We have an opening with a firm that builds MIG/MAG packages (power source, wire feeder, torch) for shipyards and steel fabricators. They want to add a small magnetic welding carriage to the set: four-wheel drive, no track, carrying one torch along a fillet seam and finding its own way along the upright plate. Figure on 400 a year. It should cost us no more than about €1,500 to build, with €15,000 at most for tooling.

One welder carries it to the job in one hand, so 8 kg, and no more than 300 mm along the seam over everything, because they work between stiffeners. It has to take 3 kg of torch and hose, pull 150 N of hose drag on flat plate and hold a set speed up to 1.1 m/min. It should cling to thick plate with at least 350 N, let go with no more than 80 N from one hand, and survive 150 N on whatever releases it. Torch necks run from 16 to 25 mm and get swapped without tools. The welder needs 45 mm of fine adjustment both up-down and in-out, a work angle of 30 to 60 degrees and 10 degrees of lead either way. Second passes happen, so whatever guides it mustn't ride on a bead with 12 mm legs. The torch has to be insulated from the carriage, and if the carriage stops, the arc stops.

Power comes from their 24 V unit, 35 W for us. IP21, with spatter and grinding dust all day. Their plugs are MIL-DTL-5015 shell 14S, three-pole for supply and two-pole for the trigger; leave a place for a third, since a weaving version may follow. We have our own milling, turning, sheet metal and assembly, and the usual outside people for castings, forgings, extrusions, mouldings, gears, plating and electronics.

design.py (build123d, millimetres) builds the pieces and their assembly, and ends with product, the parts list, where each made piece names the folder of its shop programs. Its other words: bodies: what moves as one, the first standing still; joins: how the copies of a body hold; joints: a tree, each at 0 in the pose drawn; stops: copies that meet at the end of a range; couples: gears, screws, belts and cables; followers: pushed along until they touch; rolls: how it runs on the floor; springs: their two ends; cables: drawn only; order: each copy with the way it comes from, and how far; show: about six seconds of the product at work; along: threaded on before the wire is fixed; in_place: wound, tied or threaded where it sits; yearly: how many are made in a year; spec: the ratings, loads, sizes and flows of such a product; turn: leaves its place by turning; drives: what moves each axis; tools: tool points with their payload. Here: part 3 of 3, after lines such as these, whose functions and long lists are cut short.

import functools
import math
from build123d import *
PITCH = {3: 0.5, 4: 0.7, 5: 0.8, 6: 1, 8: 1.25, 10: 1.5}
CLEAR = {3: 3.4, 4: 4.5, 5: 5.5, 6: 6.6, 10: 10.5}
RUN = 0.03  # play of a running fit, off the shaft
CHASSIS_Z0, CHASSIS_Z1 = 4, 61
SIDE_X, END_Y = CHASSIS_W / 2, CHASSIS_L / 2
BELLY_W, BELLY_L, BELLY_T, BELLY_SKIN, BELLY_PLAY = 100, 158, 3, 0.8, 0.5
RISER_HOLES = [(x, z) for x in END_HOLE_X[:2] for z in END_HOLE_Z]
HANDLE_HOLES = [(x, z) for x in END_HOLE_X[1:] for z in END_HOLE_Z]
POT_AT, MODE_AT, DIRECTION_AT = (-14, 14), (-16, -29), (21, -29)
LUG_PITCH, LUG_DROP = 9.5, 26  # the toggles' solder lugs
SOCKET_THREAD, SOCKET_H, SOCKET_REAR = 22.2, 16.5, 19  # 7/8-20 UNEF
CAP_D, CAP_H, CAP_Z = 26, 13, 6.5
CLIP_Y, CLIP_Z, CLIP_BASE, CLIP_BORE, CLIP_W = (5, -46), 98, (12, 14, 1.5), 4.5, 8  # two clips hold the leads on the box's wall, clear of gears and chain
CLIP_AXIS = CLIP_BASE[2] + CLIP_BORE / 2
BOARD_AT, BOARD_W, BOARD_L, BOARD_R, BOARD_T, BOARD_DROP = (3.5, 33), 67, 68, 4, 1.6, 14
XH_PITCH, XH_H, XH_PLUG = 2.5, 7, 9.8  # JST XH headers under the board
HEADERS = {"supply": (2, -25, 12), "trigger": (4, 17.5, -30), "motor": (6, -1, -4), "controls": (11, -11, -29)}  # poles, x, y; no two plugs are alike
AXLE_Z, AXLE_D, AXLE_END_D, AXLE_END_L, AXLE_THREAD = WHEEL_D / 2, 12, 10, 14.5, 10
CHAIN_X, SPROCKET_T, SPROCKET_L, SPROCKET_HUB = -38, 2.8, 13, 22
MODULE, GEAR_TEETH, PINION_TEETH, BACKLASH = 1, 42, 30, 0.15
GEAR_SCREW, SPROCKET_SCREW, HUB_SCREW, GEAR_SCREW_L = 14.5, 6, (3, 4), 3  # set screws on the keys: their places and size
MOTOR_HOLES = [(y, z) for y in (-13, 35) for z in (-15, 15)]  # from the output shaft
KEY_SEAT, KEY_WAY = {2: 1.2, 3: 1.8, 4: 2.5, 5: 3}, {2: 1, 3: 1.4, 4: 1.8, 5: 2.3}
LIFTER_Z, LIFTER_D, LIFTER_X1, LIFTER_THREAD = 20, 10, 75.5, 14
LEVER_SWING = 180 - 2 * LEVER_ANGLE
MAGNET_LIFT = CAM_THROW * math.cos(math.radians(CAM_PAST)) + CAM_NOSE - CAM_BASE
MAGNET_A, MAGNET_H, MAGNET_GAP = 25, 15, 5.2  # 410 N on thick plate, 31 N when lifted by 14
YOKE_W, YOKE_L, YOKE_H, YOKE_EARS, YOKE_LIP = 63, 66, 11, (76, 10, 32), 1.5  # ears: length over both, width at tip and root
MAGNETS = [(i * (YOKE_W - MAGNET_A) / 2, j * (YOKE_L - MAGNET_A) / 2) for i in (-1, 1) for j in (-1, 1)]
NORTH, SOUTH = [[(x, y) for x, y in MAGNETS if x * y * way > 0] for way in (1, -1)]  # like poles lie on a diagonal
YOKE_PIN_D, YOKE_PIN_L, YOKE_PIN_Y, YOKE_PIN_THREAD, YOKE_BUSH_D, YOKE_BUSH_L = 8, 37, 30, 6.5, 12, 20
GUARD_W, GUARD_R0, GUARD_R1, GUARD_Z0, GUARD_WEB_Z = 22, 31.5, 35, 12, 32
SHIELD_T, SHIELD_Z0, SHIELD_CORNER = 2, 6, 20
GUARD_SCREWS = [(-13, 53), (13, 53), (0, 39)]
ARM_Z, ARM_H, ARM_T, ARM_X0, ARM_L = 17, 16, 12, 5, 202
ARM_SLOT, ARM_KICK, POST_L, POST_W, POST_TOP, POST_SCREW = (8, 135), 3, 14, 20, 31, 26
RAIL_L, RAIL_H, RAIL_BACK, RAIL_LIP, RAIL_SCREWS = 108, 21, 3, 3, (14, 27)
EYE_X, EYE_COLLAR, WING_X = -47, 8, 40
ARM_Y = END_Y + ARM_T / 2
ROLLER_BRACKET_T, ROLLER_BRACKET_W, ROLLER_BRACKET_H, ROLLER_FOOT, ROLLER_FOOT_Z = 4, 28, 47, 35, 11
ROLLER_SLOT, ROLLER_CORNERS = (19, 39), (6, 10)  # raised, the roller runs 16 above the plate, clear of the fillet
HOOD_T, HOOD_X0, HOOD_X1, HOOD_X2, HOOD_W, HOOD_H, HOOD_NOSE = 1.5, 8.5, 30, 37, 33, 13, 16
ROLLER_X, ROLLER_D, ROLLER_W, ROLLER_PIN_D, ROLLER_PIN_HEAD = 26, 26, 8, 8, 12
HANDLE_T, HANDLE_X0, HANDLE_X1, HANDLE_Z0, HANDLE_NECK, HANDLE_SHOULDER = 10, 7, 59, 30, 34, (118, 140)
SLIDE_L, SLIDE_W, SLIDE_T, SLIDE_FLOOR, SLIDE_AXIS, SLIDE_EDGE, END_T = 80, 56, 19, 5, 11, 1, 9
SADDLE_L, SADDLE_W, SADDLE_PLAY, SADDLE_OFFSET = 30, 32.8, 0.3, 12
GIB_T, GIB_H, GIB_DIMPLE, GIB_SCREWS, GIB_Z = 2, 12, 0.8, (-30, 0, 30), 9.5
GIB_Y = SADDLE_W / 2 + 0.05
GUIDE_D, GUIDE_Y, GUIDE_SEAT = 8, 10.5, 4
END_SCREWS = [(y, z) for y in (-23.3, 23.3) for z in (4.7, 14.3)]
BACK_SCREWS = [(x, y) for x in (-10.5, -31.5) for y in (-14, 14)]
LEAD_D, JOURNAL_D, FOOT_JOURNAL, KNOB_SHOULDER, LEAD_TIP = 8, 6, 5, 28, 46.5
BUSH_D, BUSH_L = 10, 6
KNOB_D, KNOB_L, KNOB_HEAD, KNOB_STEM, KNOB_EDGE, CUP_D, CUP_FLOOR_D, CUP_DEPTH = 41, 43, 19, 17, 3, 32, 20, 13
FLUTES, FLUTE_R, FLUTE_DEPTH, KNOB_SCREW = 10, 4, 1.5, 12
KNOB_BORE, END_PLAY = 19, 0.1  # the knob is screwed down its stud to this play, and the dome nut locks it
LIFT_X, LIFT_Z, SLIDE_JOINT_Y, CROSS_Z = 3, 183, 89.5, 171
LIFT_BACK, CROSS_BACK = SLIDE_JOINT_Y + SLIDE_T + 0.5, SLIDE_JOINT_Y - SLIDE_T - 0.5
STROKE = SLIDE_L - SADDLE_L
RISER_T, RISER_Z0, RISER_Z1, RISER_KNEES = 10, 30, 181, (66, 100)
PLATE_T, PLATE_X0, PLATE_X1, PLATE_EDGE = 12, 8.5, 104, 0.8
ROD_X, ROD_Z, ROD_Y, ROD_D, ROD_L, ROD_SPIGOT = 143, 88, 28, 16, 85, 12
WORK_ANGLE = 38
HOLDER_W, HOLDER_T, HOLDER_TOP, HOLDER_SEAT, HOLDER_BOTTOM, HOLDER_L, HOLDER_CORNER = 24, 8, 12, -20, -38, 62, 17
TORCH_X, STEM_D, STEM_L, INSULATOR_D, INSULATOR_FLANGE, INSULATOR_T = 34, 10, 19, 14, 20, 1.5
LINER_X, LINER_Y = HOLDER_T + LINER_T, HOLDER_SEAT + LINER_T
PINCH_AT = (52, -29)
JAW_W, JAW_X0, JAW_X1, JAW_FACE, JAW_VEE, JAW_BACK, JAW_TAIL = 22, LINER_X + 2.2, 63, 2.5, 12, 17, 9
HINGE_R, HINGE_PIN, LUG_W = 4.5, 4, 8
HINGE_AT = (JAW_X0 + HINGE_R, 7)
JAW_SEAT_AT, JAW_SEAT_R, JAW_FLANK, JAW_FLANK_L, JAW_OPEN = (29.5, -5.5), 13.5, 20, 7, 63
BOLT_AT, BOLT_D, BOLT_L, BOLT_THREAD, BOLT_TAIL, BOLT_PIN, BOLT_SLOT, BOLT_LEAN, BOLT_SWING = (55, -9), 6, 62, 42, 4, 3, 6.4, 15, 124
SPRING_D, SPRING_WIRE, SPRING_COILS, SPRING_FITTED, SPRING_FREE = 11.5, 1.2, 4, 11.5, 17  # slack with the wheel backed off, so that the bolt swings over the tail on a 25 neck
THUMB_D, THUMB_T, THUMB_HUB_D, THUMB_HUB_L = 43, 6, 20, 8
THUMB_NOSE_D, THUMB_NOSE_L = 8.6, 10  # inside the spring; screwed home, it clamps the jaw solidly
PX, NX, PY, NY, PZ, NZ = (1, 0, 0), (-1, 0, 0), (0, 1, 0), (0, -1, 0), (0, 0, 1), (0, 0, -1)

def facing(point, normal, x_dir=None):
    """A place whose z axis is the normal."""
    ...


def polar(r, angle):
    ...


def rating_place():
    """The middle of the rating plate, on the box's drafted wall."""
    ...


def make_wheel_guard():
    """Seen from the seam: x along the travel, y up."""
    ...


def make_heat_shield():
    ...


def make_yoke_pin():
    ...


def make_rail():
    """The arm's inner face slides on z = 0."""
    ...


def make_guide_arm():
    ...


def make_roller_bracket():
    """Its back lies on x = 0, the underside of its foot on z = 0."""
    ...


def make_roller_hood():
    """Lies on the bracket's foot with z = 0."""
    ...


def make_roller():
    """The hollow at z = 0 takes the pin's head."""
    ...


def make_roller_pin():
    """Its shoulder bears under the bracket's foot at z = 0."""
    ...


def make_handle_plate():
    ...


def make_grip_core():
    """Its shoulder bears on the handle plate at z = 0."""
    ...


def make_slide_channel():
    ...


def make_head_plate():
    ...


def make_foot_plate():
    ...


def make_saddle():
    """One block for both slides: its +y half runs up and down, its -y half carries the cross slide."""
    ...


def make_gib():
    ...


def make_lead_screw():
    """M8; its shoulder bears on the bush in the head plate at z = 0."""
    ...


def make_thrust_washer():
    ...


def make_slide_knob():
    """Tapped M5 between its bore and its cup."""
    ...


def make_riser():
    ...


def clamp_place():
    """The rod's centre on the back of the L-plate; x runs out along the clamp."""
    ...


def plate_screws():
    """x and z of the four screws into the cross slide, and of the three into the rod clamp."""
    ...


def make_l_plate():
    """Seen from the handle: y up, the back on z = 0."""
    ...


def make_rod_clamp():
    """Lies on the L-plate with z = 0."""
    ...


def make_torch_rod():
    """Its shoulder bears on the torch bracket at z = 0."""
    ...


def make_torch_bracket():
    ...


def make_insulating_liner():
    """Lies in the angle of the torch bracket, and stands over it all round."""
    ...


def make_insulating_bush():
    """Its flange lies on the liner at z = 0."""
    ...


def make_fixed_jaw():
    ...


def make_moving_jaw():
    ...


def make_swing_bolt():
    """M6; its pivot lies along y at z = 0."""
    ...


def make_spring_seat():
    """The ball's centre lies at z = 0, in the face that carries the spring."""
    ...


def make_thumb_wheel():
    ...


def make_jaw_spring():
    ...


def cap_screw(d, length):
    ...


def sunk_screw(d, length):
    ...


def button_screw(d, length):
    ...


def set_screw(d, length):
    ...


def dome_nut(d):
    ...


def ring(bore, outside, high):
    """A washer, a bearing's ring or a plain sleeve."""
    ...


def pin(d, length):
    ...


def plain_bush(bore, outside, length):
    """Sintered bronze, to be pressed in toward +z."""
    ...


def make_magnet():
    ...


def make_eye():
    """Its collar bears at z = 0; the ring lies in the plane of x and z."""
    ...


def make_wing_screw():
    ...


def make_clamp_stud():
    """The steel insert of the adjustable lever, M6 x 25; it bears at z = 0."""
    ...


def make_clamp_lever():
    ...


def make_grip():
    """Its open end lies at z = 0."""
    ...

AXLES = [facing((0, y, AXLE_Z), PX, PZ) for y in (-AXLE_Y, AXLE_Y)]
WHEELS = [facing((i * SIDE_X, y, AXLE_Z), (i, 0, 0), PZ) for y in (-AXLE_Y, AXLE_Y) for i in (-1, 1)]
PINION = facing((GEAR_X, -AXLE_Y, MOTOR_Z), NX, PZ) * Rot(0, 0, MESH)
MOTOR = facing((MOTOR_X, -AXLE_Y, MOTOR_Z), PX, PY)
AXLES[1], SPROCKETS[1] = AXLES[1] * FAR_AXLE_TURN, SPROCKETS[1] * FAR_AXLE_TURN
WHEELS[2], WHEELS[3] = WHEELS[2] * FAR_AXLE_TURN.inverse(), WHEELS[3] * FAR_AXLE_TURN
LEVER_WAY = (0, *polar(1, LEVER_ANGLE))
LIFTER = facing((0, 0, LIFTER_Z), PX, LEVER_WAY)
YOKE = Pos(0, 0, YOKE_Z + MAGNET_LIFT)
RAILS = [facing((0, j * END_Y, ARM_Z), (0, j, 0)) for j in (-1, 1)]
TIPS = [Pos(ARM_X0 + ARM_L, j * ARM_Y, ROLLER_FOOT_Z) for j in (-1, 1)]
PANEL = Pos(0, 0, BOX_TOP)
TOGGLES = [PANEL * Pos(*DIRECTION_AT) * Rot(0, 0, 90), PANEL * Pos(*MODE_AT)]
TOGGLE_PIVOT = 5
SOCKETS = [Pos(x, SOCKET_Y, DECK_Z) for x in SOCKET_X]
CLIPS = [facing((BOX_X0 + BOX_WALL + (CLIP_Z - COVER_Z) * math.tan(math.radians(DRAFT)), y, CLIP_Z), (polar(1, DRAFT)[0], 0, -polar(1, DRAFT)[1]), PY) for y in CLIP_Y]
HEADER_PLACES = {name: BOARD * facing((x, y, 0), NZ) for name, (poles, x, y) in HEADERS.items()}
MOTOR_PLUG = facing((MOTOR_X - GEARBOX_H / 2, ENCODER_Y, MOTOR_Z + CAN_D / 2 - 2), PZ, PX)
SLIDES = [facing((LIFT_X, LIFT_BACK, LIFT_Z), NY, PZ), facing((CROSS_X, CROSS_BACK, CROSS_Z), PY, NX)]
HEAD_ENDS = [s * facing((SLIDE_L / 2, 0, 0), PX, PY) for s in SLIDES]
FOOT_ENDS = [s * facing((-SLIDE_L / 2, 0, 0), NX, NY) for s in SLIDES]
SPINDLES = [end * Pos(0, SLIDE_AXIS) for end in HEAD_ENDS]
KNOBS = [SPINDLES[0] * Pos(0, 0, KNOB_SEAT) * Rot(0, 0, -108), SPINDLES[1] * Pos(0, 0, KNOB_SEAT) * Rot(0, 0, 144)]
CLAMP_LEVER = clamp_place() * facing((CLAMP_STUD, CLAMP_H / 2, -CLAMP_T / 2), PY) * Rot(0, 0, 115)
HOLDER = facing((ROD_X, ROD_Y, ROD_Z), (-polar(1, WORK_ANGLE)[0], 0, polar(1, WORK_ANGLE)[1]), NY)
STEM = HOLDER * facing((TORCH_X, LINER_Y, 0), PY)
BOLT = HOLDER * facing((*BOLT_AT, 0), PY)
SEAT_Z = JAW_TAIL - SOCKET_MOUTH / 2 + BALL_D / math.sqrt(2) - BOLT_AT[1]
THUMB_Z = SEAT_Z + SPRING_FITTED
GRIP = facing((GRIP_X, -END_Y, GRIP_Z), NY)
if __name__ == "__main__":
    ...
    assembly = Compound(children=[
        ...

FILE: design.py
        *[YOKE * Pos(0, y, YOKE_H - YOKE_BUSH_L) * plain_bush(YOKE_PIN_D, YOKE_BUSH_D, YOKE_BUSH_L) for y in (-YOKE_PIN_Y, YOKE_PIN_Y)],  # Yoke bush
        *[YOKE * Pos(x, y) * make_magnet() for x, y in NORTH],  # North magnet
        *[YOKE * Pos(x, y) * make_magnet() for x, y in SOUTH],  # South magnet
        *[YOKE * facing((x, y, -MAGNET_H), NZ) * sunk_screw(4, 20) for x, y in MAGNETS],  # Magnet screw
        *[Pos(0, y, CHASSIS_Z0 + BELLY_T) * make_yoke_pin() for y in (-YOKE_PIN_Y, YOKE_PIN_Y)],  # Yoke pin
        *[facing((0, y, CHASSIS_Z0), NZ) * sunk_screw(3, 8) for y in (-YOKE_PIN_Y, YOKE_PIN_Y)],  # Belly screw
        facing((SIDE_X, 0, 0), PX, PY) * make_wheel_guard(),  # Wheel guard-1
        facing((SIDE_X + GUARD_W, 0, 0), PX, PY) * make_heat_shield(),  # Heat shield-1
        *[facing((SIDE_X + GUARD_W + SHIELD_T, y, z), PX) * button_screw(4, 30) for y, z in GUARD_SCREWS],  # Guard screw
        *[place * make_rail() for place in RAILS],  # Rail
        *[place * Pos(x, 0) * sunk_screw(3, 8) for place in RAILS for x in RAIL_SCREWS],  # Rail screw
        *[place * Pos(EYE_X, 0) * Rot(0, 0, 90) * make_eye() for place in RAILS],  # Eye
        *[Pos(ARM_X0, j * ARM_Y, ARM_Z) * make_guide_arm() for j in (-1, 1)],  # Guide arm
        *[place * Pos(WING_X, 0, ARM_T) * ring(6.4, 12, 1.6) for place in RAILS],  # Wing washer
        *[place * Pos(WING_X, 0, ARM_T + 1.6) * Rot(0, 0, -60) * make_wing_screw() for place in RAILS],  # Wing screw
        *[tip * make_roller_bracket() for tip in TIPS],  # Roller bracket
        *[tip * facing((ROLLER_BRACKET_T, 0, ARM_Z + POST_SCREW - ROLLER_FOOT_Z), PX) * button_screw(5, 12) for tip in TIPS],  # Post screw
        *[tip * Pos(0, 0, ROLLER_BRACKET_T) * make_roller_hood() for tip in TIPS],  # Roller hood
        *[tip * Pos(ROLLER_X, 0, -ROLLER_W - 0.3) * make_roller() for tip in TIPS],  # Roller
        *[tip * Pos(ROLLER_X, 0) * make_roller_pin() for tip in TIPS],  # Roller pin
        *[tip * Pos(ROLLER_X, 0, ROLLER_BRACKET_T + HOOD_T) * ring(5.3, 10, 1) for tip in TIPS],  # Roller washer
        *[tip * Pos(ROLLER_X, 0, ROLLER_BRACKET_T + HOOD_T + 1) * dome_nut(5) for tip in TIPS],  # Roller nut
        facing((0, -END_Y, 0), NY) * make_handle_plate(),  # Handle plate-1
        *[facing((x, 5.5 - END_Y - HANDLE_T, z), NY) * cap_screw(5, 12) for x, z in HANDLE_HOLES],  # Handle screw
        GRIP * make_grip_core(),  # Grip core-1
        GRIP * Rot(180, 0, 0) * make_grip(),  # Grip-1
        GRIP * Pos(0, 0, HANDLE_T) * ring(10.5, 20, 2),  # Grip washer-1
        GRIP * Pos(0, 0, HANDLE_T + 2) * dome_nut(10),  # Grip nut-1
        Location() * make_riser(),  # Riser-1
        *[facing((x, END_Y + RISER_T - 5.5, z), PY) * cap_screw(5, 12) for x, z in RISER_HOLES],  # Riser screw
        *[SLIDES[0] * facing((x, y, 4.7 - RISER_T), NZ) * cap_screw(4, 10) for x, y in BACK_SCREWS],  # Channel screw
        *[place * make_slide_channel() for place in SLIDES],  # Slide channel
        *[place * make_head_plate() for place in HEAD_ENDS],  # Head plate
        *[place * make_foot_plate() for place in FOOT_ENDS],  # Foot plate
        *[end * Pos(y, z, END_T - 3.3) * cap_screw(3, 12) for ends in zip(HEAD_ENDS, FOOT_ENDS) for end in ends for y, z in END_SCREWS],  # End screw
        *[end * Pos(y, SLIDE_AXIS, -SLIDE_L - GUIDE_SEAT) * pin(GUIDE_D - RUN, SLIDE_L + 2 * GUIDE_SEAT) for end in HEAD_ENDS for y in (-GUIDE_Y, GUIDE_Y)],  # Guide rod
        *[place * facing((0, GIB_Y, SLIDE_FLOOR), PY, NX) * make_gib() for place in SLIDES],  # Gib
        *[place * facing((x, GIB_Y + GIB_T - GIB_DIMPLE + 6, GIB_Z), PY) * set_screw(4, 6) for place in SLIDES for x in GIB_SCREWS],  # Gib screw
        Pos(LIFT_X, SLIDE_JOINT_Y, CROSS_Z) * make_saddle(),  # Saddle-1
        *[place * make_lead_screw() for place in SPINDLES],  # Lead screw
        *[place * plain_bush(JOURNAL_D, BUSH_D, BUSH_L) for place in SPINDLES],  # Slide bush
        *[place * Pos(0, 0, END_T) * make_thrust_washer() for place in SPINDLES],  # Thrust washer
        *[place * make_slide_knob() for place in KNOBS],  # Slide knob
        *[place * Pos(0, 0, KNOB_L - CUP_DEPTH) * dome_nut(5) for place in KNOBS],  # Knob nut
        *[place * facing((JOURNAL_D / 2 - RUN + 5, 0, KNOB_SCREW), PX) * set_screw(3, 5) for place in KNOBS],  # Knob screw
        facing((0, CROSS_BACK, 0), NY) * make_l_plate(),  # L-plate-1
        *[facing((x, CROSS_BACK - PLATE_T + 4.7, z), NY) * cap_screw(4, 12) for x, z in plate_screws()[:4]],  # Plate screw
        *[facing((x, CROSS_BACK - PLATE_T + 4.7, z), NY) * cap_screw(4, 16) for x, z in plate_screws()[4:]],  # Leg screw
        clamp_place() * make_rod_clamp(),  # Rod clamp-1
        CLAMP_LEVER * make_clamp_stud(),  # Clamp stud-1
        CLAMP_LEVER * make_clamp_lever(),  # Clamp lever-1
        HOLDER * facing((0, 0, 0), PX) * make_torch_rod(),  # Torch rod-1
        HOLDER * make_torch_bracket(),  # Torch bracket-1
        HOLDER * Pos(*PINCH_AT, HOLDER_W / 2 - 3) * cap_screw(5, 20),  # Pinch screw-1
        HOLDER * make_insulating_liner(),  # Insulating liner-1
        STEM * make_insulating_bush(),  # Insulating bush-1
        HOLDER * make_fixed_jaw(),  # Fixed jaw-1
        HOLDER * make_moving_jaw(),  # Moving jaw-1
        HOLDER * Pos(*HINGE_AT, -JAW_W / 2) * pin(HINGE_PIN, JAW_W),  # Hinge pin-1
        HOLDER * Pos(*BOLT_AT, -JAW_W / 2) * pin(BOLT_PIN, JAW_W),  # Bolt pin-1
        BOLT * make_swing_bolt(),  # Swing bolt-1
        BOLT * Pos(0, 0, SEAT_Z) * make_spring_seat(),  # Spring seat-1
        BOLT * Pos(0, 0, SEAT_Z) * make_jaw_spring(),  # Jaw spring-1
        BOLT * Pos(0, 0, THUMB_Z) * make_thumb_wheel(),  # Thumb wheel-1
    ])

ALU, BRIGHT, BLACK = "aluminium 6061-T6", "anodised aluminium", "black paint"


def made(name, material, finish, **more):
    return {name: {"folder": name.lower().replace(" ", "_").replace("-", "_"), "material": material, "finish": finish, **more}}


def bought(name, what, finish=None, material=None, grams=None, **more):
    return {name: {"bought": what, **{k: v for k, v in (("finish", finish), ("material", material), ("grams", grams)) if v}, **more}}


def thread(male, d, start, end, pitch=None):
    return {"male": male, "d": d, "pitch": pitch or PITCH[d], "from": list(start), "to": list(end)}


MOTOR_NAME = "worm gear motor 24 V 15 W, 3000 rpm, 330:1, 4.6 N m, 1.2 A, with Hall encoder and keyed ball-bearing output shaft 8 mm"
DIRECTION_NAME, MODE_NAME = "two-pole ball-tip toggle switch for sealing boot, bush 12 x 9, on-off-on, 6 A 30 V DC", "ball-tip toggle switch for sealing boot, bush 12 x 9, on-off-(on), 6 A 30 V DC"
POT_NAME, LEVER_NAME = "rotary potentiometer 16 mm, 10k linear, round shaft 6 x 17, M7", "adjustable clamping lever M6 x 25, lever 45 mm, high hub"
MAGNET_NAME = "NdFeB N48SH block magnet 25 x 25 x 15 with countersunk hole, 150 C"
POLE_WORDS = {2: "Two", 4: "Four", 6: "Six", 11: "Eleven"}
SOCKET_PITCH = 1.27
SOCKET_THREADS = [thread(True, SOCKET_THREAD, (0, 0, 5), (0, 0, SOCKET_H), SOCKET_PITCH)]
TOGGLE_THREADS = [thread(True, 12, (0, 0, 0.5), (0, 0, 9), 1)]
DARK, YELLOW, OLIVE, DYED = "blackened steel", "#c9a23c metal", "#4b5524 paint", "#242426 metal"  # yellow zinc; anodised and dyed black

# Screws and nuts that are not set by hand go in with medium threadlocker; panel, connectors and blank plate lie on non-hardening sealant
pieces = {
    **made("Chassis", "aluminium A356", BLACK), **made("Cover", "aluminium A356", BLACK), **made("Belly plate", ALU, BRIGHT),
    **made("Gasket", "foam", "#8c2a20 rubber"),  # closed-cell silicone sponge
    **made("Panel", "aluminium 5052-H32", BRIGHT), **made("Window", "acrylic", "#c0281e plastic"),
    **made("Blank plate", "aluminium 5052-H32", DYED), **made("Rating plate", "aluminium 5052-H32", BRIGHT), **made("Control board", "FR4", "green"),
    **made("Wheel guard", ALU, BLACK), **made("Heat shield", "brass C260", "brass"),
    **made("Axle", "stainless steel 303", "stainless steel"), **made("Wheel hub", ALU, BRIGHT), **made("Tyre", "rubber NBR", "black rubber"), **made("Wheel washer", ALU, BRIGHT),
    **made("Axle gear", "phosphor bronze", "bronze"), **made("Pinion", "steel C45", DARK), **made("Motor bracket", "structural steel S355", "zinc steel"),
    **made("Axle spacer", ALU, "aluminium"), **made("Chain shoe", "phenolic laminate", "#6e3418 plastic"), **made("Bearing plate", ALU, "aluminium"),
    **made("Lifter shaft", "stainless steel 303", "stainless steel", threads=[thread(True, LIFTER_D, (0, 0, LIFTER_X1 - LIFTER_THREAD), (0, 0, LIFTER_X1))]),
    **made("Cam", "phosphor bronze", "bronze"), **made("Stop arm", "mild steel S235", "zinc steel"), **made("Lever arm", "steel C45", "chrome"),
    **made("Yoke", "mild steel S235", "zinc steel"), **made("Yoke pin", "stainless steel 303", "stainless steel"),
    **made("Rail", ALU, BRIGHT), **made("Guide arm", ALU, DYED), **made("Roller bracket", "mild steel S235", YELLOW), **made("Roller hood", "steel DC01", YELLOW),
    **made("Roller", "brass C360", "brass"), **made("Roller pin", "stainless steel 303", "stainless steel"),
    **made("Handle plate", ALU, BLACK), **made("Grip core", "free-cutting steel 11SMnPb30", "zinc steel", threads=[thread(True, 10, (0, 0, HANDLE_T - 4), (0, 0, HANDLE_T + 12))]),
    **made("Riser", ALU, BRIGHT), **made("Slide channel", ALU, BRIGHT), **made("Head plate", ALU, BRIGHT), **made("Foot plate", ALU, BRIGHT),
    **made("Saddle", "brass C360", "brass", threads=[thread(False, LEAD_D, (0, 8.5, -SADDLE_L / 2), (0, 8.5, SADDLE_L / 2)), thread(False, LEAD_D, (SADDLE_OFFSET - SADDLE_L / 2, -8.5, 0), (SADDLE_OFFSET + SADDLE_L / 2, -8.5, 0))]),
    **made("Gib", "aluminium 6061-T6", BRIGHT), **made("Lead screw", "stainless steel 303", "stainless steel", threads=[thread(True, LEAD_D, (0, 0, 0.2 - SLIDE_L), (0, 0, 0)), thread(True, 5, (0, 0, KNOB_SHOULDER + 2), (0, 0, LEAD_TIP))]),
    **made("Thrust washer", "phenolic laminate", "#6e3418 plastic"), **made("Slide knob", ALU, BRIGHT, threads=[thread(False, 5, (0, 0, KNOB_BORE), (0, 0, KNOB_L - CUP_DEPTH))]),
    **made("L-plate", ALU, BRIGHT), **made("Rod clamp", ALU, BRIGHT), **made("Torch rod", "brass C360", "brass"), **made("Torch bracket", ALU, BRIGHT),

    **made("Insulating bush", "phenolic laminate", "#6e3418 plastic"), **made("Fixed jaw", ALU, BRIGHT), **made("Moving jaw", ALU, BRIGHT),
    **made("Insulating liner", "phenolic laminate", "black plastic"), **made("Spring seat", "stainless steel 303", "stainless steel"),
    **made("Swing bolt", "brass C360", "brass", threads=[thread(True, BOLT_D, (0, 0, BOLT_L - BOLT_THREAD), (0, 0, BOLT_L))]),
    **made("Thumb wheel", ALU, BRIGHT, threads=[thread(False, BOLT_D, (0, 0, -THUMB_NOSE_L), (0, 0, THUMB_HUB_L + THUMB_T))]), **made("Jaw spring", "stainless steel 304", "stainless steel"),
    **bought("Belly screw", "ISO10642 M3x8"), **bought("Rail screw", "ISO10642 M3x8"), **bought("Cover screw", "ISO10642 M3x12", "stainless steel"), **bought("Wheel screw", "ISO10642 M4x12", DARK),
    **bought("Magnet screw", "ISO10642 M4x20"), **bought("Connector screw", "ISO7380 M3x8", "stainless steel"), **bought("Board screw", "ISO7380 M3x8"), **bought("Panel screw", "ISO7380 M4x8", "stainless steel"),
    **bought("Guard screw", "ISO7380 M4x30"), **bought("Post screw", "ISO7380 M5x12"), **bought("Bracket screw", "ISO4762 M4x10"), **bought("Motor screw", "ISO4762 M4x14"),
    **bought("Channel screw", "ISO4762 M4x10", DARK), **bought("Plate screw", "ISO4762 M4x12", DARK), **bought("Leg screw", "ISO4762 M4x16", DARK), **bought("End screw", "ISO4762 M3x12", "stainless steel"),
    **bought("Handle screw", "ISO4762 M5x12", DARK), **bought("Riser screw", "ISO4762 M5x12", DARK), **bought("Pinch screw", "ISO4762 M5x20", DARK),
    **bought("Hub screw", "ISO4026 M3x4"), **bought("Gear screw", "ISO4026 M3x3"), **bought("Knob screw", "ISO4026 M3x5"), **bought("Speed knob screw", "ISO4026 M3x4"),
    **bought("Gib screw", "self-locking set screw M4 x 6 with nylon patch", DARK, "steel", 0.4, threads=[thread(True, 4, (0, 0, 0), (0, 0, -6))]),
    **bought("Knob nut", "DIN1587 M5", "nickel"), **bought("Roller nut", "DIN1587 M5", "zinc steel"), **bought("Grip nut", "DIN1587 M10", "chrome"),
    **bought("Roller washer", "ISO7089 M5"), **bought("Wing washer", "ISO7089 M6", YELLOW), **bought("Grip washer", "ISO7089 M10"),
    **bought("Shoe screw", "ISO10642 M3x20", DARK), **bought("Shoe washer", "ISO7089 M3"), **bought("Shoe nut", "ISO10511 M3"), **bought("Brake washer", "ISO7089 M10"), **bought("Brake nut", "ISO7040 M10"),
    **bought("Disc spring", "disc spring DIN 2093 B, 20 x 10.2 x 0.8, 748 N", DARK, "spring steel 51CrV4", 1.46, flexible=True),
    **bought("Stop buffer", "polyurethane buffer sleeve 6 x 12 x 8, 90 Shore A", "#c8641e rubber", "TPU", 0.8), **bought("Yoke bush", "sintered bronze bush 8 x 12 x 20", "bronze", "sintered bronze", 8.5),
    **bought("Stop dowel", "hardened dowel pin ISO 8734 6 x 20", "steel", "bearing steel 100Cr6", 4.4), **bought("Cover shim", "shim ring DIN 988 3 x 6 x 1", "steel", "steel", 0.2),
    **bought("Cam pin", "spring pin ISO 8752 3 x 14", DARK, "spring steel", 0.6), **bought("Stop pin", "spring pin ISO 8752 3 x 16", DARK, "spring steel", 0.7),
    **bought("Hinge pin", "spring pin ISO 8752 4 x 22", DARK, "spring steel", 1.4), **bought("Bolt pin", "spring pin ISO 8752 3 x 22", DARK, "spring steel", 0.9),
    **bought("Wheel key", "parallel key DIN 6885 A 3 x 3 x 10", "steel", "steel", 0.7), **bought("Pinion key", "parallel key DIN 6885 A 2 x 2 x 16", "steel", "steel", 0.5),
    **bought("Sprocket key", "parallel key DIN 6885 A 4 x 4 x 10", "steel", "steel", 1.2), **bought("Gear key", "parallel key DIN 6885 A 5 x 5 x 16", "steel", "steel", 2.9),
    **bought("Bearing inner ring", "BEARING 6001"), **bought("Bearing outer ring", "BEARING 6001"),
    **bought("Pinion bearing inner ring", "BEARING 6803"), **bought("Pinion bearing outer ring", "BEARING 6803"),
    **bought("Lifter bush", "flanged sintered bronze bush 10 x 14 x 10", "bronze", "sintered bronze", 7), **bought("Slide bush", "sintered bronze bush 6 x 10 x 6", "bronze", "sintered bronze", 2),
    **bought("Guide rod", "hardened and ground shaft 8 f7 x 88", "chrome", "hardened shaft steel", 34),
    **bought("Sprocket", "sprocket 04C-1, 19 teeth, bore 12, keyway 4", DARK, "steel", 40, threads=[thread(False, HUB_SCREW[0], (AXLE_D / 2 + KEY_WAY[4], 0, SPROCKET_SCREW), (SPROCKET_HUB / 2, 0, SPROCKET_SCREW))]),
    **bought("Chain", "roller chain 04C-1, simplex, 48 pitches, with connecting link", "steel", "steel", 43),
    **bought("Gear motor", MOTOR_NAME, "zinc alloy", "zinc alloy", 420, threads=[thread(False, 4, (x, y, 0), (x, y, -8)) for x, y in MOTOR_HOLES]), **bought("Motor shaft", MOTOR_NAME, "steel", "steel", 20),
    **bought("North magnet", f"{MAGNET_NAME}, north pole at the countersink", "nickel", "NdFeB", 68), **bought("South magnet", f"{MAGNET_NAME}, south pole at the countersink", "nickel", "NdFeB", 68),
    **bought("Supply connector", "circular connector MS3102 14S, 3 pins, 13 A", OLIVE, "aluminium", 18, threads=SOCKET_THREADS),
    **bought("Trigger connector", "circular connector MS3102 14S, 2 poles, 13 A", OLIVE, "aluminium", 18, threads=SOCKET_THREADS),
    **bought("Connector cap", "protective screw cap MS25043 14 with bead chain", OLIVE, "aluminium", 8, threads=[thread(False, SOCKET_THREAD, (0, 0, CAP_Z), (0, 0, SOCKET_H), SOCKET_PITCH)]),
    **bought("Supply cap chain", "protective screw cap MS25043 14 with bead chain", "chrome", "stainless steel", 2), **bought("Trigger cap chain", "protective screw cap MS25043 14 with bead chain", "chrome", "stainless steel", 2),
    **bought("Direction switch", DIRECTION_NAME, "black plastic", "thermoset plastic", 26, threads=TOGGLE_THREADS), **bought("Direction lever", DIRECTION_NAME, "chrome", "brass", 4),
    **bought("Mode switch", MODE_NAME, "black plastic", "thermoset plastic", 21, threads=TOGGLE_THREADS), **bought("Mode lever", MODE_NAME, "chrome", "brass", 4),
    **bought("Toggle nut", "toggle sealing boot with nut M12 x 1", "nickel", "brass", 2.5, threads=[thread(False, 12, (0, 0, 0), (0, 0, 4.5), 1)]), **bought("Toggle boot", "toggle sealing boot with nut M12 x 1", "black rubber", "silicone", 0.5),
    **bought("Potentiometer", POT_NAME, "zinc steel", "zinc steel", 6.5, threads=[thread(True, 7, (0, 0, 1), (0, 0, 7), 0.75)]), **bought("Potentiometer shaft", POT_NAME, "aluminium", "aluminium", 1.4),
    **bought("Potentiometer nut", "panel nut M7 x 0.75, 10 across flats", "nickel", "brass", 0.8, threads=[thread(False, 7, (0, 0, 0), (0, 0, 2), 0.75)]),
    **bought("Speed knob", "fluted control knob 14 x 17, 6 mm shaft, aluminium", "chrome", "aluminium", 5, threads=[thread(False, 3, (3, 0, 10), (7, 0, 10))]),
    **bought("Weld boss", "tapped weld stud ISO 13918 IT 6 x 14, M3, aluminium", "aluminium", "aluminium 5052-H32", 0.8, threads=[thread(False, 3, (0, 0, -BOARD_DROP), (0, 0, 8 - BOARD_DROP))]),
    **bought("Drive rivet", "round-head grooved drive pin ISO 8746 2 x 4, copper", "copper", "copper", 0.2),
    **bought("Cable clip", "self-adhesive cable clip for a 4 mm bundle, base 12 x 14, acrylic foam tape, 85 C", "white plastic", "PA6", 0.4),
    **bought("Display", "LED display, three digits of 7 mm, red, common cathode, 2 V 10 mA", "black plastic", "epoxy", 2),
    **{k: v for poles, word in POLE_WORDS.items() for kind in ("header", "plug") for k, v in bought(f"{word}-pole {kind}", f"JST XH {kind}, {poles} poles, keyed, 3 A", "white plastic", "PA6", 0.15 * poles).items()},
    **bought("Eye", "eye screw M6 x 13 with long collar, black", DARK, "steel", 20, threads=[thread(True, 6, (0, 0, 0), (0, 0, -13))]),
    **bought("Wing screw", "wing screw M6 x 25, yellow zinc", YELLOW, "steel", 14, threads=[thread(True, 6, (0, 0, 0), (0, 0, -25))]),
    **bought("Clamp stud", LEVER_NAME, DARK, "steel", 13, threads=[thread(True, 6, (0, 0, 0), (0, 0, -25))]), **bought("Clamp lever", LEVER_NAME, BLACK, "zinc die casting", 26),
    **bought("Grip", "ribbed hand grip 29 x 102, for a 20 mm bar, soft TPE", "black plastic", "TPE", 48),
}


def some(name, *numbers):
    return [f"{name}-{n}" for n in numbers or (1,)]


def each(name, count, first=1):
    return some(name, *range(first, first + count))


def ones(*names, n=1):
    return [f"{name}-{n}" for name in names]


def point(place, x=0, y=0, z=0):
    return list((place * Pos(x, y, z)).position)


def way(place, x=0, y=0, z=1):
    return list(Vector(point(place, x, y, z)) - place.position)


def joint(name, kind, on, moves, place, **more):
    """A joint along the z axis of its place."""
    return {"name": name, "type": kind, "on": on, "moves": moves, "at": point(place), "axis": way(place), **more}


def put(copies, start, travel=40, **more):
    """One step of assembly; start is the way that it comes from, or a place whose z axis is that way."""
    return {"put": [copies] if isinstance(copies, str) else copies, "from": way(start) if isinstance(start, Location) else list(start), "travel": travel, **more}


def group(name, first, *steps):
    return {"group": name, "steps": [{"put": [first]}, *steps]}


def axle_body(k):
    wheels = [copy for name in ("Bearing inner ring", "Wheel hub", "Tyre", "Wheel key", "Wheel washer", "Wheel screw") for copy in each(name, 2, 2 * k - 1)]
    return wheels + ones("Axle", "Axle spacer", "Sprocket", "Sprocket key", "Hub screw", n=k)


def axle_steps(k, hubs, keys):
    """The hubs lie, keyways in line, in a nest that stands in the open underside; the axle goes through them up to its shoulders."""
    return [*[put(hub, PZ, 60) for hub in hubs], group(f"axle {k}", f"Axle-{k}", put(keys, way(AXLES[k - 1], 1, 0, 0))), put(f"@axle {k}", PX, 140), put(f"Axle spacer-{k}", NX),
            *[put(ones("Bearing inner ring", "Bearing outer ring", n=n), WHEELS[n - 1]) for n in (2 * k, 2 * k - 1)], put(f"Hub screw-{k}", way(AXLES[k - 1], 1, 0, 0))]


def wheel_steps(k):
    place = WHEELS[k - 1]
    return [put(f"Wheel key-{k}", way(place, 1, 0, 0)),
            group(f"wheel {k}", f"Wheel hub-{k}", {"put": [f"Tyre-{k}"], "in_place": "poured"}),  # pressed and vulcanised onto the hub
            put(f"@wheel {k}", place), put(f"Wheel washer-{k}", place), put(f"Wheel screw-{k}", place)]


def slide_steps(k):
    head, foot = HEAD_ENDS[k - 1], FOOT_ENDS[k - 1]
    return [put(f"Gib-{k}", head, 90), put(each("Gib screw", 3, 3 * k - 2), way(SLIDES[k - 1], 0, 1, 0)), put(f"Foot plate-{k}", foot), put(each("End screw", 4, 8 * k - 3), foot),
            put(each("Guide rod", 2, 2 * k - 1), head, 100), put(f"Lead screw-{k}", head, 100), group(f"head {k}", f"Head plate-{k}", put(f"Slide bush-{k}", foot)), put(f"@head {k}", head, 60),
            put(each("End screw", 4, 8 * k - 7), head), put(f"Thrust washer-{k}", head, 50), put(f"Slide knob-{k}", head, 50), put(f"Knob nut-{k}", head), put(f"Knob screw-{k}", way(KNOBS[k - 1], 1, 0, 0))]


def arm_steps(k):
    rail = RAILS[k - 1]
    return [put(f"Rail-{k}", rail), put(each("Rail screw", 2, 2 * k - 1), rail), put(f"Eye-{k}", rail),
            group(f"arm {k}", f"Roller bracket-{k}", put(f"Roller hood-{k}", PZ), group(f"roller {k}", f"Roller pin-{k}", put(f"Roller-{k}", PZ)), put(f"@roller {k}", NZ), put(f"Roller washer-{k}", PZ),
                  put(f"Roller nut-{k}", PZ), put(f"Guide arm-{k}", NX), put(f"Post screw-{k}", PX)),
            put(f"@arm {k}", rail), put(f"Wing washer-{k}", rail), put(f"Wing screw-{k}", rail)]


def wire(header, pole, colour, end, *between, d=1.3):
    """From one pole of a plug under the board, down and up again to its terminal."""
    start = point(HEADER_PLACES[header], (pole - (HEADERS[header][0] + 1) / 2) * XH_PITCH, 0, XH_PLUG)
    return {"d": d, "finish": f"{colour} plastic", "through": [["frame", start, list(NZ)], *[["frame", list(p), list(heading)] for p, heading in (*between, end)]]}


def cup(k, poles, pole):
    return point(SOCKETS[k], *polar(3, 360 * pole / poles), -14), PZ


def lug(toggle, k, row=0):
    return point(toggle, (k - 1) * LUG_PITCH, row * LUG_PITCH / 2, -LUG_DROP)


def switch_wire(pole, colour, end, sag):
    """From a pole of the controls' plug to a toggle's lug."""
    start = point(HEADER_PLACES["controls"], (pole - (HEADERS["controls"][0] + 1) / 2) * XH_PITCH)
    run = Vector(end[0] - start[0], end[1] - start[1])
    return wire("controls", pole, colour, (end, PZ), ((start[0] + run.X / 2, start[1] + run.Y / 2, sag), run.normalized()))


def clipped(up, out):
    """A lead's way through both clips, so far off their axis."""
    return [(point(clip, along, up, CLIP_AXIS + out), NY) for clip in CLIPS for along in (CLIP_W / 2, -CLIP_W / 2)]


def motor_wire(k, colour):
    """One lead of the loop that lets the panel be tilted up."""
    end = point(MOTOR_PLUG, (k - 2.5) * XH_PITCH, 0, XH_PLUG)
    loop = (((24, 92.5), NY), ((13, 92.5), NY), ((8.5, 88), NZ), ((13, 83.5), PY), ((35, 83.5), PY), ((42, 91), PZ), ((47, 96), PY))
    return wire("motor", k + 1, colour, (end, NZ), *[((end[0], *at), heading) for at, heading in loop])


# Electrics
# +24 V from the outside power unit of 5 A; the carriage draws 1.43 A at most: supply connector (its third pole is spare) -> "supply" leads -> fuse 2 A and surge diode -> regulator and direction toggle.
# +5 V, 55 mA, from the board's regulator: microcontroller, display, encoder and potentiometer.
# Gear motor, 1.2 A rated, limited to 1.36 A: DRV8871 bridge, two of the six "motor" leads. Its Hall encoder: 5 V, ground and two channels on the other four.
#   On thick plate it stalls at that limit before the tyres slip; the microcontroller sees the encoder stand and ends travel and arc.
#   Below 380 N of hold the wheels spin instead and the arc burns on, until a guide roller has its rotation sensor.
# Direction toggle, the stop: five "controls" leads. One pole hands the speed pulses to one input of the bridge or the other. The second feeds 24 V to the bridge and
#   to the torch relay's coil, so that its centre position cuts drive and arc together; the microcontroller reads that rail, and starts each run on a ramp.
# Mode toggle and speed potentiometer: three "controls" leads each, to the microcontroller.
# Torch trigger, dry contact, 2.5 mm clear of all other copper: relay -> fuse 1 A -> the two outer "trigger" poles -> trigger connector. The worm holds the carriage; there is no brake.
# Supply, trigger and motor leads have a loop each, so that they are plugged in with the panel tilted up on its lever-side edge; no loop is long enough to reach gears or chain.
cables = [
    *[wire("supply", k + 1, colour, cup(0, 3, 1 + k), ((x, 51, 91), PY), ((x - 1, 57, 85 - k), NZ), ((x - 3, 50, 79 - 2.5 * k), NY), *clipped(0.9 - 1.8 * k, -0.9), ((-36 - k, -58.5 - 3 * k, 97.5 - 2 * k), (0.4, -0.9, 0)), d=1.6)
      for k, (x, colour) in enumerate(((-23, "red"), (-20.5, "black")))],
    *[wire("trigger", pole, "grey", cup(1, 2, 1 - k), ((x + 4, 8, 91), (0.7, 0.7, 0)), ((x + 8, 16, 94), (0, 0.9, 0.5)), ((x + 1, 22, 99.5 - 2 * k), NX), ((-28, 21, 99.5 - 2 * k), NX), *clipped(0.8 - 1.6 * k, 0.9),
           ((-29, -57.5, 96 - 2 * k), PX), ((-11 + 6 * k, -64, 96 - 2 * k), (0.9, -0.4, 0)))
      for k, (pole, x) in enumerate(((1, 17), (4, 24.5)))],
    *[switch_wire(k + 1, colour, lug(TOGGLES[1], k), 90) for k, colour in enumerate(("white", "yellow", "blue"))],
    *[wire("controls", k + 4, colour, (point(PANEL, POT_AT[0] + 5 * (k - 1), POT_AT[1] - 16.5, -3.8), PZ), ((-12 + 3.5 * (k - 1), -0.5, 93), (-0.5, -0.9, 0)), ((POT_AT[0] + 5 * (k - 1), -4.5, 106), PZ), d=1) for k, colour in enumerate(("red", "green", "black"))],
    *[switch_wire(k + 7, colour, lug(TOGGLES[0], k, 1), 88.5 + k) for k, colour in enumerate(("white", "yellow", "blue"))],
    *[switch_wire(k + 10, colour, lug(TOGGLES[0], k + 1, -1), 88 + 2 * k) for k, colour in enumerate(("red", "orange"))],
    {"d": 1.3, "finish": "orange plastic", "through": [["frame", lug(TOGGLES[0], 2, -1), list(NZ)], ["frame", point(TOGGLES[0], 0, -LUG_PITCH, -LUG_DROP - 5), list(NY)], ["frame", lug(TOGGLES[0], 0, -1), list(PZ)]]},  # joins the second pole's outer lugs
    *[motor_wire(k, colour) for k, colour in enumerate(("red", "black", "orange", "brown", "yellow", "white"))],
]

LIFT_RANGE = [LIFT_Z - STROKE / 2 - CROSS_Z, LIFT_Z + STROKE / 2 - CROSS_Z]
CROSS_RANGE = [-STROKE / 2, STROKE / 2]
ARM_RANGE = [EYE_X + EYE_COLLAR / 2 - ARM_X0, WING_X - ARM_X0 - ARM_SLOT[0] + (CLEAR[6] - 6) / 2]
ROD_RANGE = [ROD_Y - CROSS_BACK, ROD_Y + ROD_L - CROSS_BACK + 1]
ROLLER_RANGE = [ARM_Z + POST_SCREW - ROLLER_FOOT_Z - end + j * (CLEAR[5] - 5) / 2 for end, j in zip(ROLLER_SLOT[::-1], (-1, 1))]
LEAD_ANGLE = math.degrees(math.atan2(JAW_W / 2, TORCH_X - JAW_X0) - math.acos((TORCH_X - LINER_X) / math.hypot(JAW_W / 2, TORCH_X - JAW_X0)))
THUMB_RANGE = [360 * travel / PITCH[BOLT_D] for travel in (THUMB_NOSE_L - SPRING_FITTED, math.ceil(BOLT_L - THUMB_Z + THUMB_NOSE_L))]
SIDES = ((1, "near"), (2, "far"))
LEAD = -PITCH[LEAD_D] / 360
HEADER_COPIES = [f"{word}-pole header-1" for word in POLE_WORDS.values()]
PLUG_COPIES = [name.replace("header", "plug") for name in HEADER_COPIES]

product = {
    "name": "Magnetic welding carriage",
    "yearly": 400,
    "pieces": pieces,
    "bodies": {
        "frame": ["Chassis-1"],
        "drive axle": axle_body(1) + ["Axle gear-1", "Gear key-1", "Gear screw-1"],
        "chain axle": axle_body(2),
        "motor output": ones("Motor shaft", "Pinion key", "Pinion", "Pinion bearing inner ring"),
        "lifter": [*ones("Lifter shaft", "Cam", "Cam pin", "Stop arm", "Stop pin", "Lever arm", "Brake nut"), *each("Brake washer", 2), *each("Disc spring", 2)],
        "magnet": ["Yoke-1", *each("Yoke bush", 2), *each("North magnet", 2), *each("South magnet", 2), *each("Magnet screw", 4)],
        **{f"{side} arm": ones("Guide arm", "Post screw", n=k) for k, side in SIDES},
        **{f"{side} bracket": ones("Roller bracket", "Roller hood", "Roller pin", "Roller washer", "Roller nut", n=k) for k, side in SIDES},
        "near roller": ["Roller-1"], "far roller": ["Roller-2"],
        "height screw": ones("Lead screw", "Slide knob", "Knob nut", "Knob screw"),
        "saddle": ["Saddle-1"],
        "cross carriage": [*ones("Slide channel", "Head plate", "Foot plate", "Gib", "Slide bush", "Thrust washer", n=2), *each("End screw", 8, 9), *each("Guide rod", 2, 3), *each("Gib screw", 3, 4),
                           *each("Plate screw", 4), *each("Leg screw", 3), *ones("L-plate", "Rod clamp", "Clamp stud", "Clamp lever")],
        "cross screw": ones("Lead screw", "Slide knob", "Knob nut", "Knob screw", n=2),
        "rod": ones("Torch rod", "Torch bracket", "Pinch screw", "Insulating liner", "Insulating bush"),
        "torch clamp": ones("Fixed jaw", "Hinge pin", "Bolt pin"),
        "jaw": ["Moving jaw-1"], "swing bolt": ["Swing bolt-1"], "spring seat": ["Spring seat-1", "Jaw spring-1"], "thumb wheel": ["Thumb wheel-1"],
        "speed knob": ones("Potentiometer shaft", "Speed knob", "Speed knob screw"),
        "direction lever": ["Direction lever-1"], "mode lever": ["Mode lever-1"],
    },
    "joins": [
        *[[copy, "Chassis-1", "press"] for copy in (*each("Lifter bush", 2), *each("Stop dowel", 2), *each("Bearing outer ring", 4))],
        *[[f"Bearing inner ring-{k}", f"Axle-{(k + 1) // 2}", "press"] for k in range(1, 5)],  # seats ground to j5, drawn at their nominal size
        ["Pinion bearing outer ring-1", "Bearing plate-1", "press"], ["Pinion bearing inner ring-1", "Pinion-1", "press"],
        *[[f"Tyre-{k}", f"Wheel hub-{k}", "overmould"] for k in range(1, 5)],
        *[[f"Slide bush-{k}", f"Head plate-{k}", "press"] for k in (1, 2)],
        *[[copy, "Yoke-1", "press"] for copy in each("Yoke bush", 2)], ["Stop buffer-1", "Stop dowel-2", "press"],
        *[[copy, "Cover-1", "press"] for copy in each("Drive rivet", 4)],  # they hold by their raised grooves, drawn smooth
        *[[copy, "Cover-1", "glue"] for copy in each("Cable clip", 2)],
        *[[copy, "Panel-1", "weld"] for copy in each("Weld boss", 4)],
        *[[copy, "Control board-1", "solder"] for copy in (*HEADER_COPIES, "Display-1")],
        *[[plug, header, "press"] for plug, header in zip(PLUG_COPIES, HEADER_COPIES)], ["Six-pole plug-2", "Gear motor-1", "press"],  # friction locks, which a hand pulls apart
        ["Window-1", "Panel-1", "glue"], ["Grip-1", "Grip core-1", "press"], ["Lever arm-1", "Lifter shaft-1", "press"],
        ["Torch rod-1", "Torch bracket-1", "press"], ["Insulating bush-1", "Torch bracket-1", "clamp"],
        # slit spring pins, 0.3 larger when free, drawn solid and as they sit
        ["Cam pin-1", "Lifter shaft-1", "press"], ["Stop pin-1", "Lifter shaft-1", "press"], ["Hinge pin-1", "Fixed jaw-1", "press"], ["Bolt pin-1", "Fixed jaw-1", "press"],
    ],
    "joints": [
        joint("travel", "hinge", "frame", "drive axle", AXLES[0]),
        joint("second axle", "hinge", "frame", "chain axle", AXLES[1]),
        joint("motor", "hinge", "frame", "motor output", MOTOR),
        joint("magnet lever", "hinge", "frame", "lifter", LIFTER, range=[0, LEVER_SWING], holds_by=["Brake washer-1", "Lifter bush-2"]),
        joint("magnet", "slide", "frame", "magnet", YOKE, range=[-MAGNET_LIFT, 0.1]),
        *[joint(f"{side} arm", "slide", "frame", f"{side} arm", facing((WING_X, j * ARM_Y, ARM_Z), PX), range=ARM_RANGE, holds_by=ones("Wing washer", "Guide arm", n=k)) for k, j, side in ((1, -1, "near"), (2, 1, "far"))],
        *[joint(f"{side} roller height", "slide", f"{side} arm", f"{side} bracket", TIPS[k - 1], range=ROLLER_RANGE, holds_by=ones("Post screw", "Roller bracket", n=k), lifted=True) for k, side in SIDES],
        *[joint(f"{side} roller", "hinge", f"{side} bracket", f"{side} roller", TIPS[k - 1] * Pos(ROLLER_X, 0)) for k, side in SIDES],
        joint("height knob", "hinge", "frame", "height screw", SPINDLES[0], range=sorted(s / LEAD for s in LIFT_RANGE)),
        joint("height", "slide", "frame", "saddle", SPINDLES[0], range=LIFT_RANGE),
        joint("cross", "slide", "saddle", "cross carriage", facing(SPINDLES[1].position, PX), range=CROSS_RANGE),
        joint("cross knob", "hinge", "cross carriage", "cross screw", SPINDLES[1], range=sorted(s / LEAD for s in CROSS_RANGE)),
        joint("rod", "turn-slide", "cross carriage", "rod", facing((ROD_X, CROSS_BACK, ROD_Z), NY), range={"slide": ROD_RANGE, "turn": [-180, 180]}, comes_out=True, holds_by=["Rod clamp-1", "Torch rod-1"]),
        joint("lead angle", "hinge", "rod", "torch clamp", STEM, range=[-LEAD_ANGLE, LEAD_ANGLE], holds_by=["Insulating bush-1", "Fixed jaw-1"]),
        joint("swing bolt", "hinge", "torch clamp", "swing bolt", HOLDER * facing((*BOLT_AT, 0), NZ), range=[-BOLT_LEAN, BOLT_SWING], after={"thumb wheel": 2160}, holds_by=["Spring seat-1", "Moving jaw-1"]),
        joint("thumb wheel", "screw", "swing bolt", "thumb wheel", BOLT, pitch=PITCH[BOLT_D], range=THUMB_RANGE, comes_out=True),
        joint("spring seat", "slide", "swing bolt", "spring seat", BOLT, range=[0, BOLT_L - SEAT_Z]),  # with the bolt swung out, it lies loose on it
        joint("jaw", "hinge", "torch clamp", "jaw", HOLDER * Pos(*HINGE_AT), range=[0, JAW_OPEN], after={"thumb wheel": 2160, "swing bolt": 90}),
        joint("speed", "hinge", "frame", "speed knob", PANEL * facing((*POT_AT, 0), NZ), range=[-150, 150]),
        # each lever turns on its own ball and snaps into place inside its switch; it only bends the boot along
        *[joint(name, "hinge", "frame", f"{name} lever", place * facing((0, 0, TOGGLE_PIVOT), PY), range=[-13, 13], flexes=f"Toggle boot-{k + 1}") for k, (name, place) in enumerate(zip(("direction", "mode"), TOGGLES))],
    ],
    "stops": [
        *[{"joint": "magnet lever", "at": at, "between": ["Stop arm-1", stop]} for at, stop in ((0, "Stop dowel-1"), (LEVER_SWING, "Stop buffer-1"))],
        *[{"joint": "height", "at": at, "between": ["Saddle-1", plate]} for at, plate in zip(LIFT_RANGE, ("Foot plate-1", "Head plate-1"))],
        *[{"joint": "cross", "at": at, "between": ["Saddle-1", plate]} for at, plate in zip(CROSS_RANGE, ("Foot plate-2", "Head plate-2"))],
        *[{"joint": f"{side} arm", "at": at, "between": ones("Guide arm", stop, n=k)} for k, side in SIDES for at, stop in zip(ARM_RANGE, ("Eye", "Wing screw"))],
        *[{"joint": f"{side} roller height", "at": at, "between": ones("Roller bracket", "Post screw", n=k)} for k, side in SIDES for at in ROLLER_RANGE],
        *[{"joint": "lead angle", "at": j * LEAD_ANGLE, "between": ["Fixed jaw-1", "Insulating liner-1"]} for j in (-1, 1)],
        {"joint": "swing bolt", "at": BOLT_SWING, "between": ["Swing bolt-1", "Insulating liner-1"]},
        {"joint": "thumb wheel", "at": THUMB_RANGE[0], "between": ["Thumb wheel-1", "Spring seat-1"]},
        {"joint": "rod.slide", "at": ROD_RANGE[0], "between": ["Torch bracket-1", "Rod clamp-1"]},
        *[{"joint": "jaw", "at": at, "between": ["Moving jaw-1", stop]} for at, stop in ((0, "Fixed jaw-1"), (JAW_OPEN, "Insulating liner-1"))],
    ],
    "couples": [
        {"follows": "motor", "drive": "travel", "ratio": -GEAR_TEETH / PINION_TEETH, "between": ["Pinion-1", "Axle gear-1"]},
        {"follows": "second axle", "drive": "travel", "between": ["Sprocket-2", "Sprocket-1"], "belt": "Chain-1"},
        {"follows": "height", "drive": "height knob", "ratio": LEAD, "between": ["Saddle-1", "Lead screw-1"]},
        {"follows": "cross", "drive": "cross knob", "ratio": LEAD, "between": ["Saddle-1", "Lead screw-2"]},
    ],
    # the magnets' pull and its weight keep the yoke on the cam
    "followers": [{"joint": "magnet", "between": ["Yoke-1", "Cam-1"], "toward": -1}, {"joint": "spring seat", "between": ["Spring seat-1", "Moving jaw-1"], "toward": -1}],
    "springs": [{"copy": "Jaw spring-1", "from": ["spring seat", point(BOLT, z=SEAT_Z)], "to": ["thumb wheel", point(BOLT, z=THUMB_Z)]}],
    "rolls": {"along": list(PY), "wheels": [["travel", "Tyre-1"], ["travel", "Tyre-2"], ["second axle", "Tyre-3"], ["second axle", "Tyre-4"]], "driven_by": "travel"},
    # 4.6 N m and 9.1 rpm through 30:42 teeth give 6 N m and 6.5 rpm: 200 N of pull and 1220 mm a minute on 60 mm wheels; the peak is at the bridge's limit
    "drives": [{"joint": "travel", "by": ["Gear motor-1", "Motor shaft-1"], "rated": 6, "peak": 6.8, "speed": 39}],
    "tools": [{"on": "Fixed jaw-1", "at": point(HOLDER, TORCH_X), "payload_kg": 3}],  # a torch and the hanging part of its hose
    "cables": cables,
    "order": [
        {"put": ["Chassis-1"]},
        put("Lifter bush-1", NX), put("Lifter bush-2", PX), put(each("Stop dowel", 2), PX), put("Stop buffer-1", NX, 12),
        *axle_steps(1, ["Axle gear-1", "Sprocket-1"], ["Gear key-1", "Sprocket key-1"]), put("Gear screw-1", PZ), *axle_steps(2, ["Sprocket-2"], ["Sprocket key-2"]),
        put("Chain shoe-1", PZ), put(each("Shoe screw", 2), NX), put(each("Shoe washer", 2), PX, 10), put(each("Shoe nut", 2), PX, 10), {"put": ["Chain-1"], "in_place": "opened"},
        *[step for k in range(1, 5) for step in wheel_steps(k)],
        # cam and stop arm lie in a second nest, which lines their pin holes up with the shaft's
        put("Cam-1", PZ, 60), put("Stop arm-1", PZ, 60), group("lever", "Lifter shaft-1", put("Lever arm-1", LEVER_WAY)), put("@lever", NX, 150),
        put(ones("Cam pin", "Stop pin"), way(LIFTER, 0, 1, 0), 70), *[put(copy, PX) for copy in ("Brake washer-1", "Disc spring-1", "Disc spring-2", "Brake washer-2", "Brake nut-1")],
        group("magnet", "Yoke-1", put(each("Yoke bush", 2), NZ), put(each("North magnet", 2), NZ), put(each("South magnet", 2), NZ), put(each("Magnet screw", 4), NZ)), put("@magnet", PZ, 60),
        group("belly", "Belly plate-1", put(each("Yoke pin", 2), PZ), put(some("Belly screw", 7, 8), NZ)), put("@belly", NZ, 50), put(each("Belly screw", 6), NZ),
        # the shaft centres the bearing plate through the pinion before the motor's screws are tightened
        group("motor", "Motor bracket-1", put(["Gear motor-1", "Motor shaft-1"], NX), put("Pinion key-1", way(PINION, 1, 0, 0)),
              group("pinion", "Bearing plate-1", put(ones("Pinion bearing inner ring", "Pinion bearing outer ring"), PX), put("Pinion-1", PX)),
              put("@pinion", PX), put(each("Motor screw", 4), PX), put("Six-pole plug-2", PZ)),
        put("@motor", PZ), put(each("Bracket screw", 4), PZ),
        put("Wheel guard-1", PX), put("Heat shield-1", PX), put(each("Guard screw", 3), PX),
        put("Gasket-1", PZ), put(each("Cover shim", 4), PZ),
        group("cover", "Cover-1", put(each("Cable clip", 2), CLIPS[0], 15),
              put("Rating plate-1", rating_place()), put(each("Drive rivet", 4), rating_place()), put(ones("Supply connector", "Blank plate"), PZ), put("Trigger connector-1", PZ), put(each("Connector cap", 2), PZ),
              {"put": ones("Supply cap chain", "Trigger cap chain"), "in_place": "threaded"},  # each comes riveted to its cap; its eye is laid under a flange screw
              put(each("Connector screw", 12), PZ)),
        put("@cover", PZ, 60), put(each("Cover screw", 4), PZ, 70),
        group("panel", "Panel-1", put(each("Weld boss", 4), NZ), put("Window-1", NZ),
              put(ones("Direction switch", "Direction lever"), NZ), put(ones("Mode switch", "Mode lever"), NZ), put(ones("Toggle nut", "Toggle boot"), PZ), put(ones("Toggle nut", "Toggle boot", n=2), PZ),
              put(ones("Potentiometer", "Potentiometer shaft"), NZ), put("Potentiometer nut-1", PZ), put("Speed knob-1", PZ), put("Speed knob screw-1", PX, 8),
              group("board", "Control board-1", put("Display-1", PZ), put(HEADER_COPIES, NZ)), put("@board", NZ), put(each("Board screw", 4), NZ),
              put(PLUG_COPIES, NZ)),  # those of supply, trigger and motor go in with the panel tilted up
        put("@panel", PZ), put(each("Panel screw", 4), PZ),
        group("handle", "Handle plate-1", put("Grip core-1", PY), put("Grip washer-1", NY), put("Grip nut-1", NY), put("Grip-1", PY, 100)),
        put("@handle", NY, 130), put(each("Handle screw", 4), NY),
        *arm_steps(1), *arm_steps(2),
        put("Riser-1", PY), put(each("Riser screw", 4), PY),
        group("slides", "Slide channel-1", put("Saddle-1", NY), *slide_steps(1), put("Slide channel-2", NY), *slide_steps(2), put("L-plate-1", NY), put(each("Plate screw", 4), NY)),
        put("@slides", PZ, 110), put(each("Channel screw", 4), PY),
        put("Rod clamp-1", PY), put(each("Leg screw", 3), NY), put(ones("Clamp stud", "Clamp lever"), CLAMP_LEVER),
        group("torch holder", "Torch bracket-1", put("Torch rod-1", PY), put("Insulating liner-1", BOLT),
              group("jaws", "Fixed jaw-1", put("Insulating bush-1", way(BOLT, 0, 0, -1)), put("Moving jaw-1", BOLT), put("Hinge pin-1", HOLDER), put("Swing bolt-1", NY), put("Bolt pin-1", HOLDER),
                    put("Spring seat-1", BOLT), put("Jaw spring-1", BOLT), put("Thumb wheel-1", BOLT)),
              put("@jaws", BOLT), put("Pinch screw-1", HOLDER)),
        put("@torch holder", NY, 50),
    ],
    "show": [
        {"move": {"far arm": -4, "magnet lever": LEVER_SWING}, "seconds": 1},  # the leading arm is set shorter, so that the carriage steers against the upright
        {"move": {"height knob": -2880, "cross knob": -4320, "rod.turn": WORK_ANGLE - 45, "rod.slide": 10, "lead angle": 8}, "seconds": 1.5},
        {"move": {"direction": 13, "mode": 13, "speed": 100}, "seconds": 0.5},
        {"move": {"travel": -200}, "seconds": 5, "steady": True},
    ],
    "spec": {"grams": 8000, "volts": 24, "watts": 35, "ip": 21, "loads": [{"on": "Fixed jaw-1", "newtons": 30, "way": list(NZ)}, {"joint": "magnet lever", "newtons": 150}]},
}
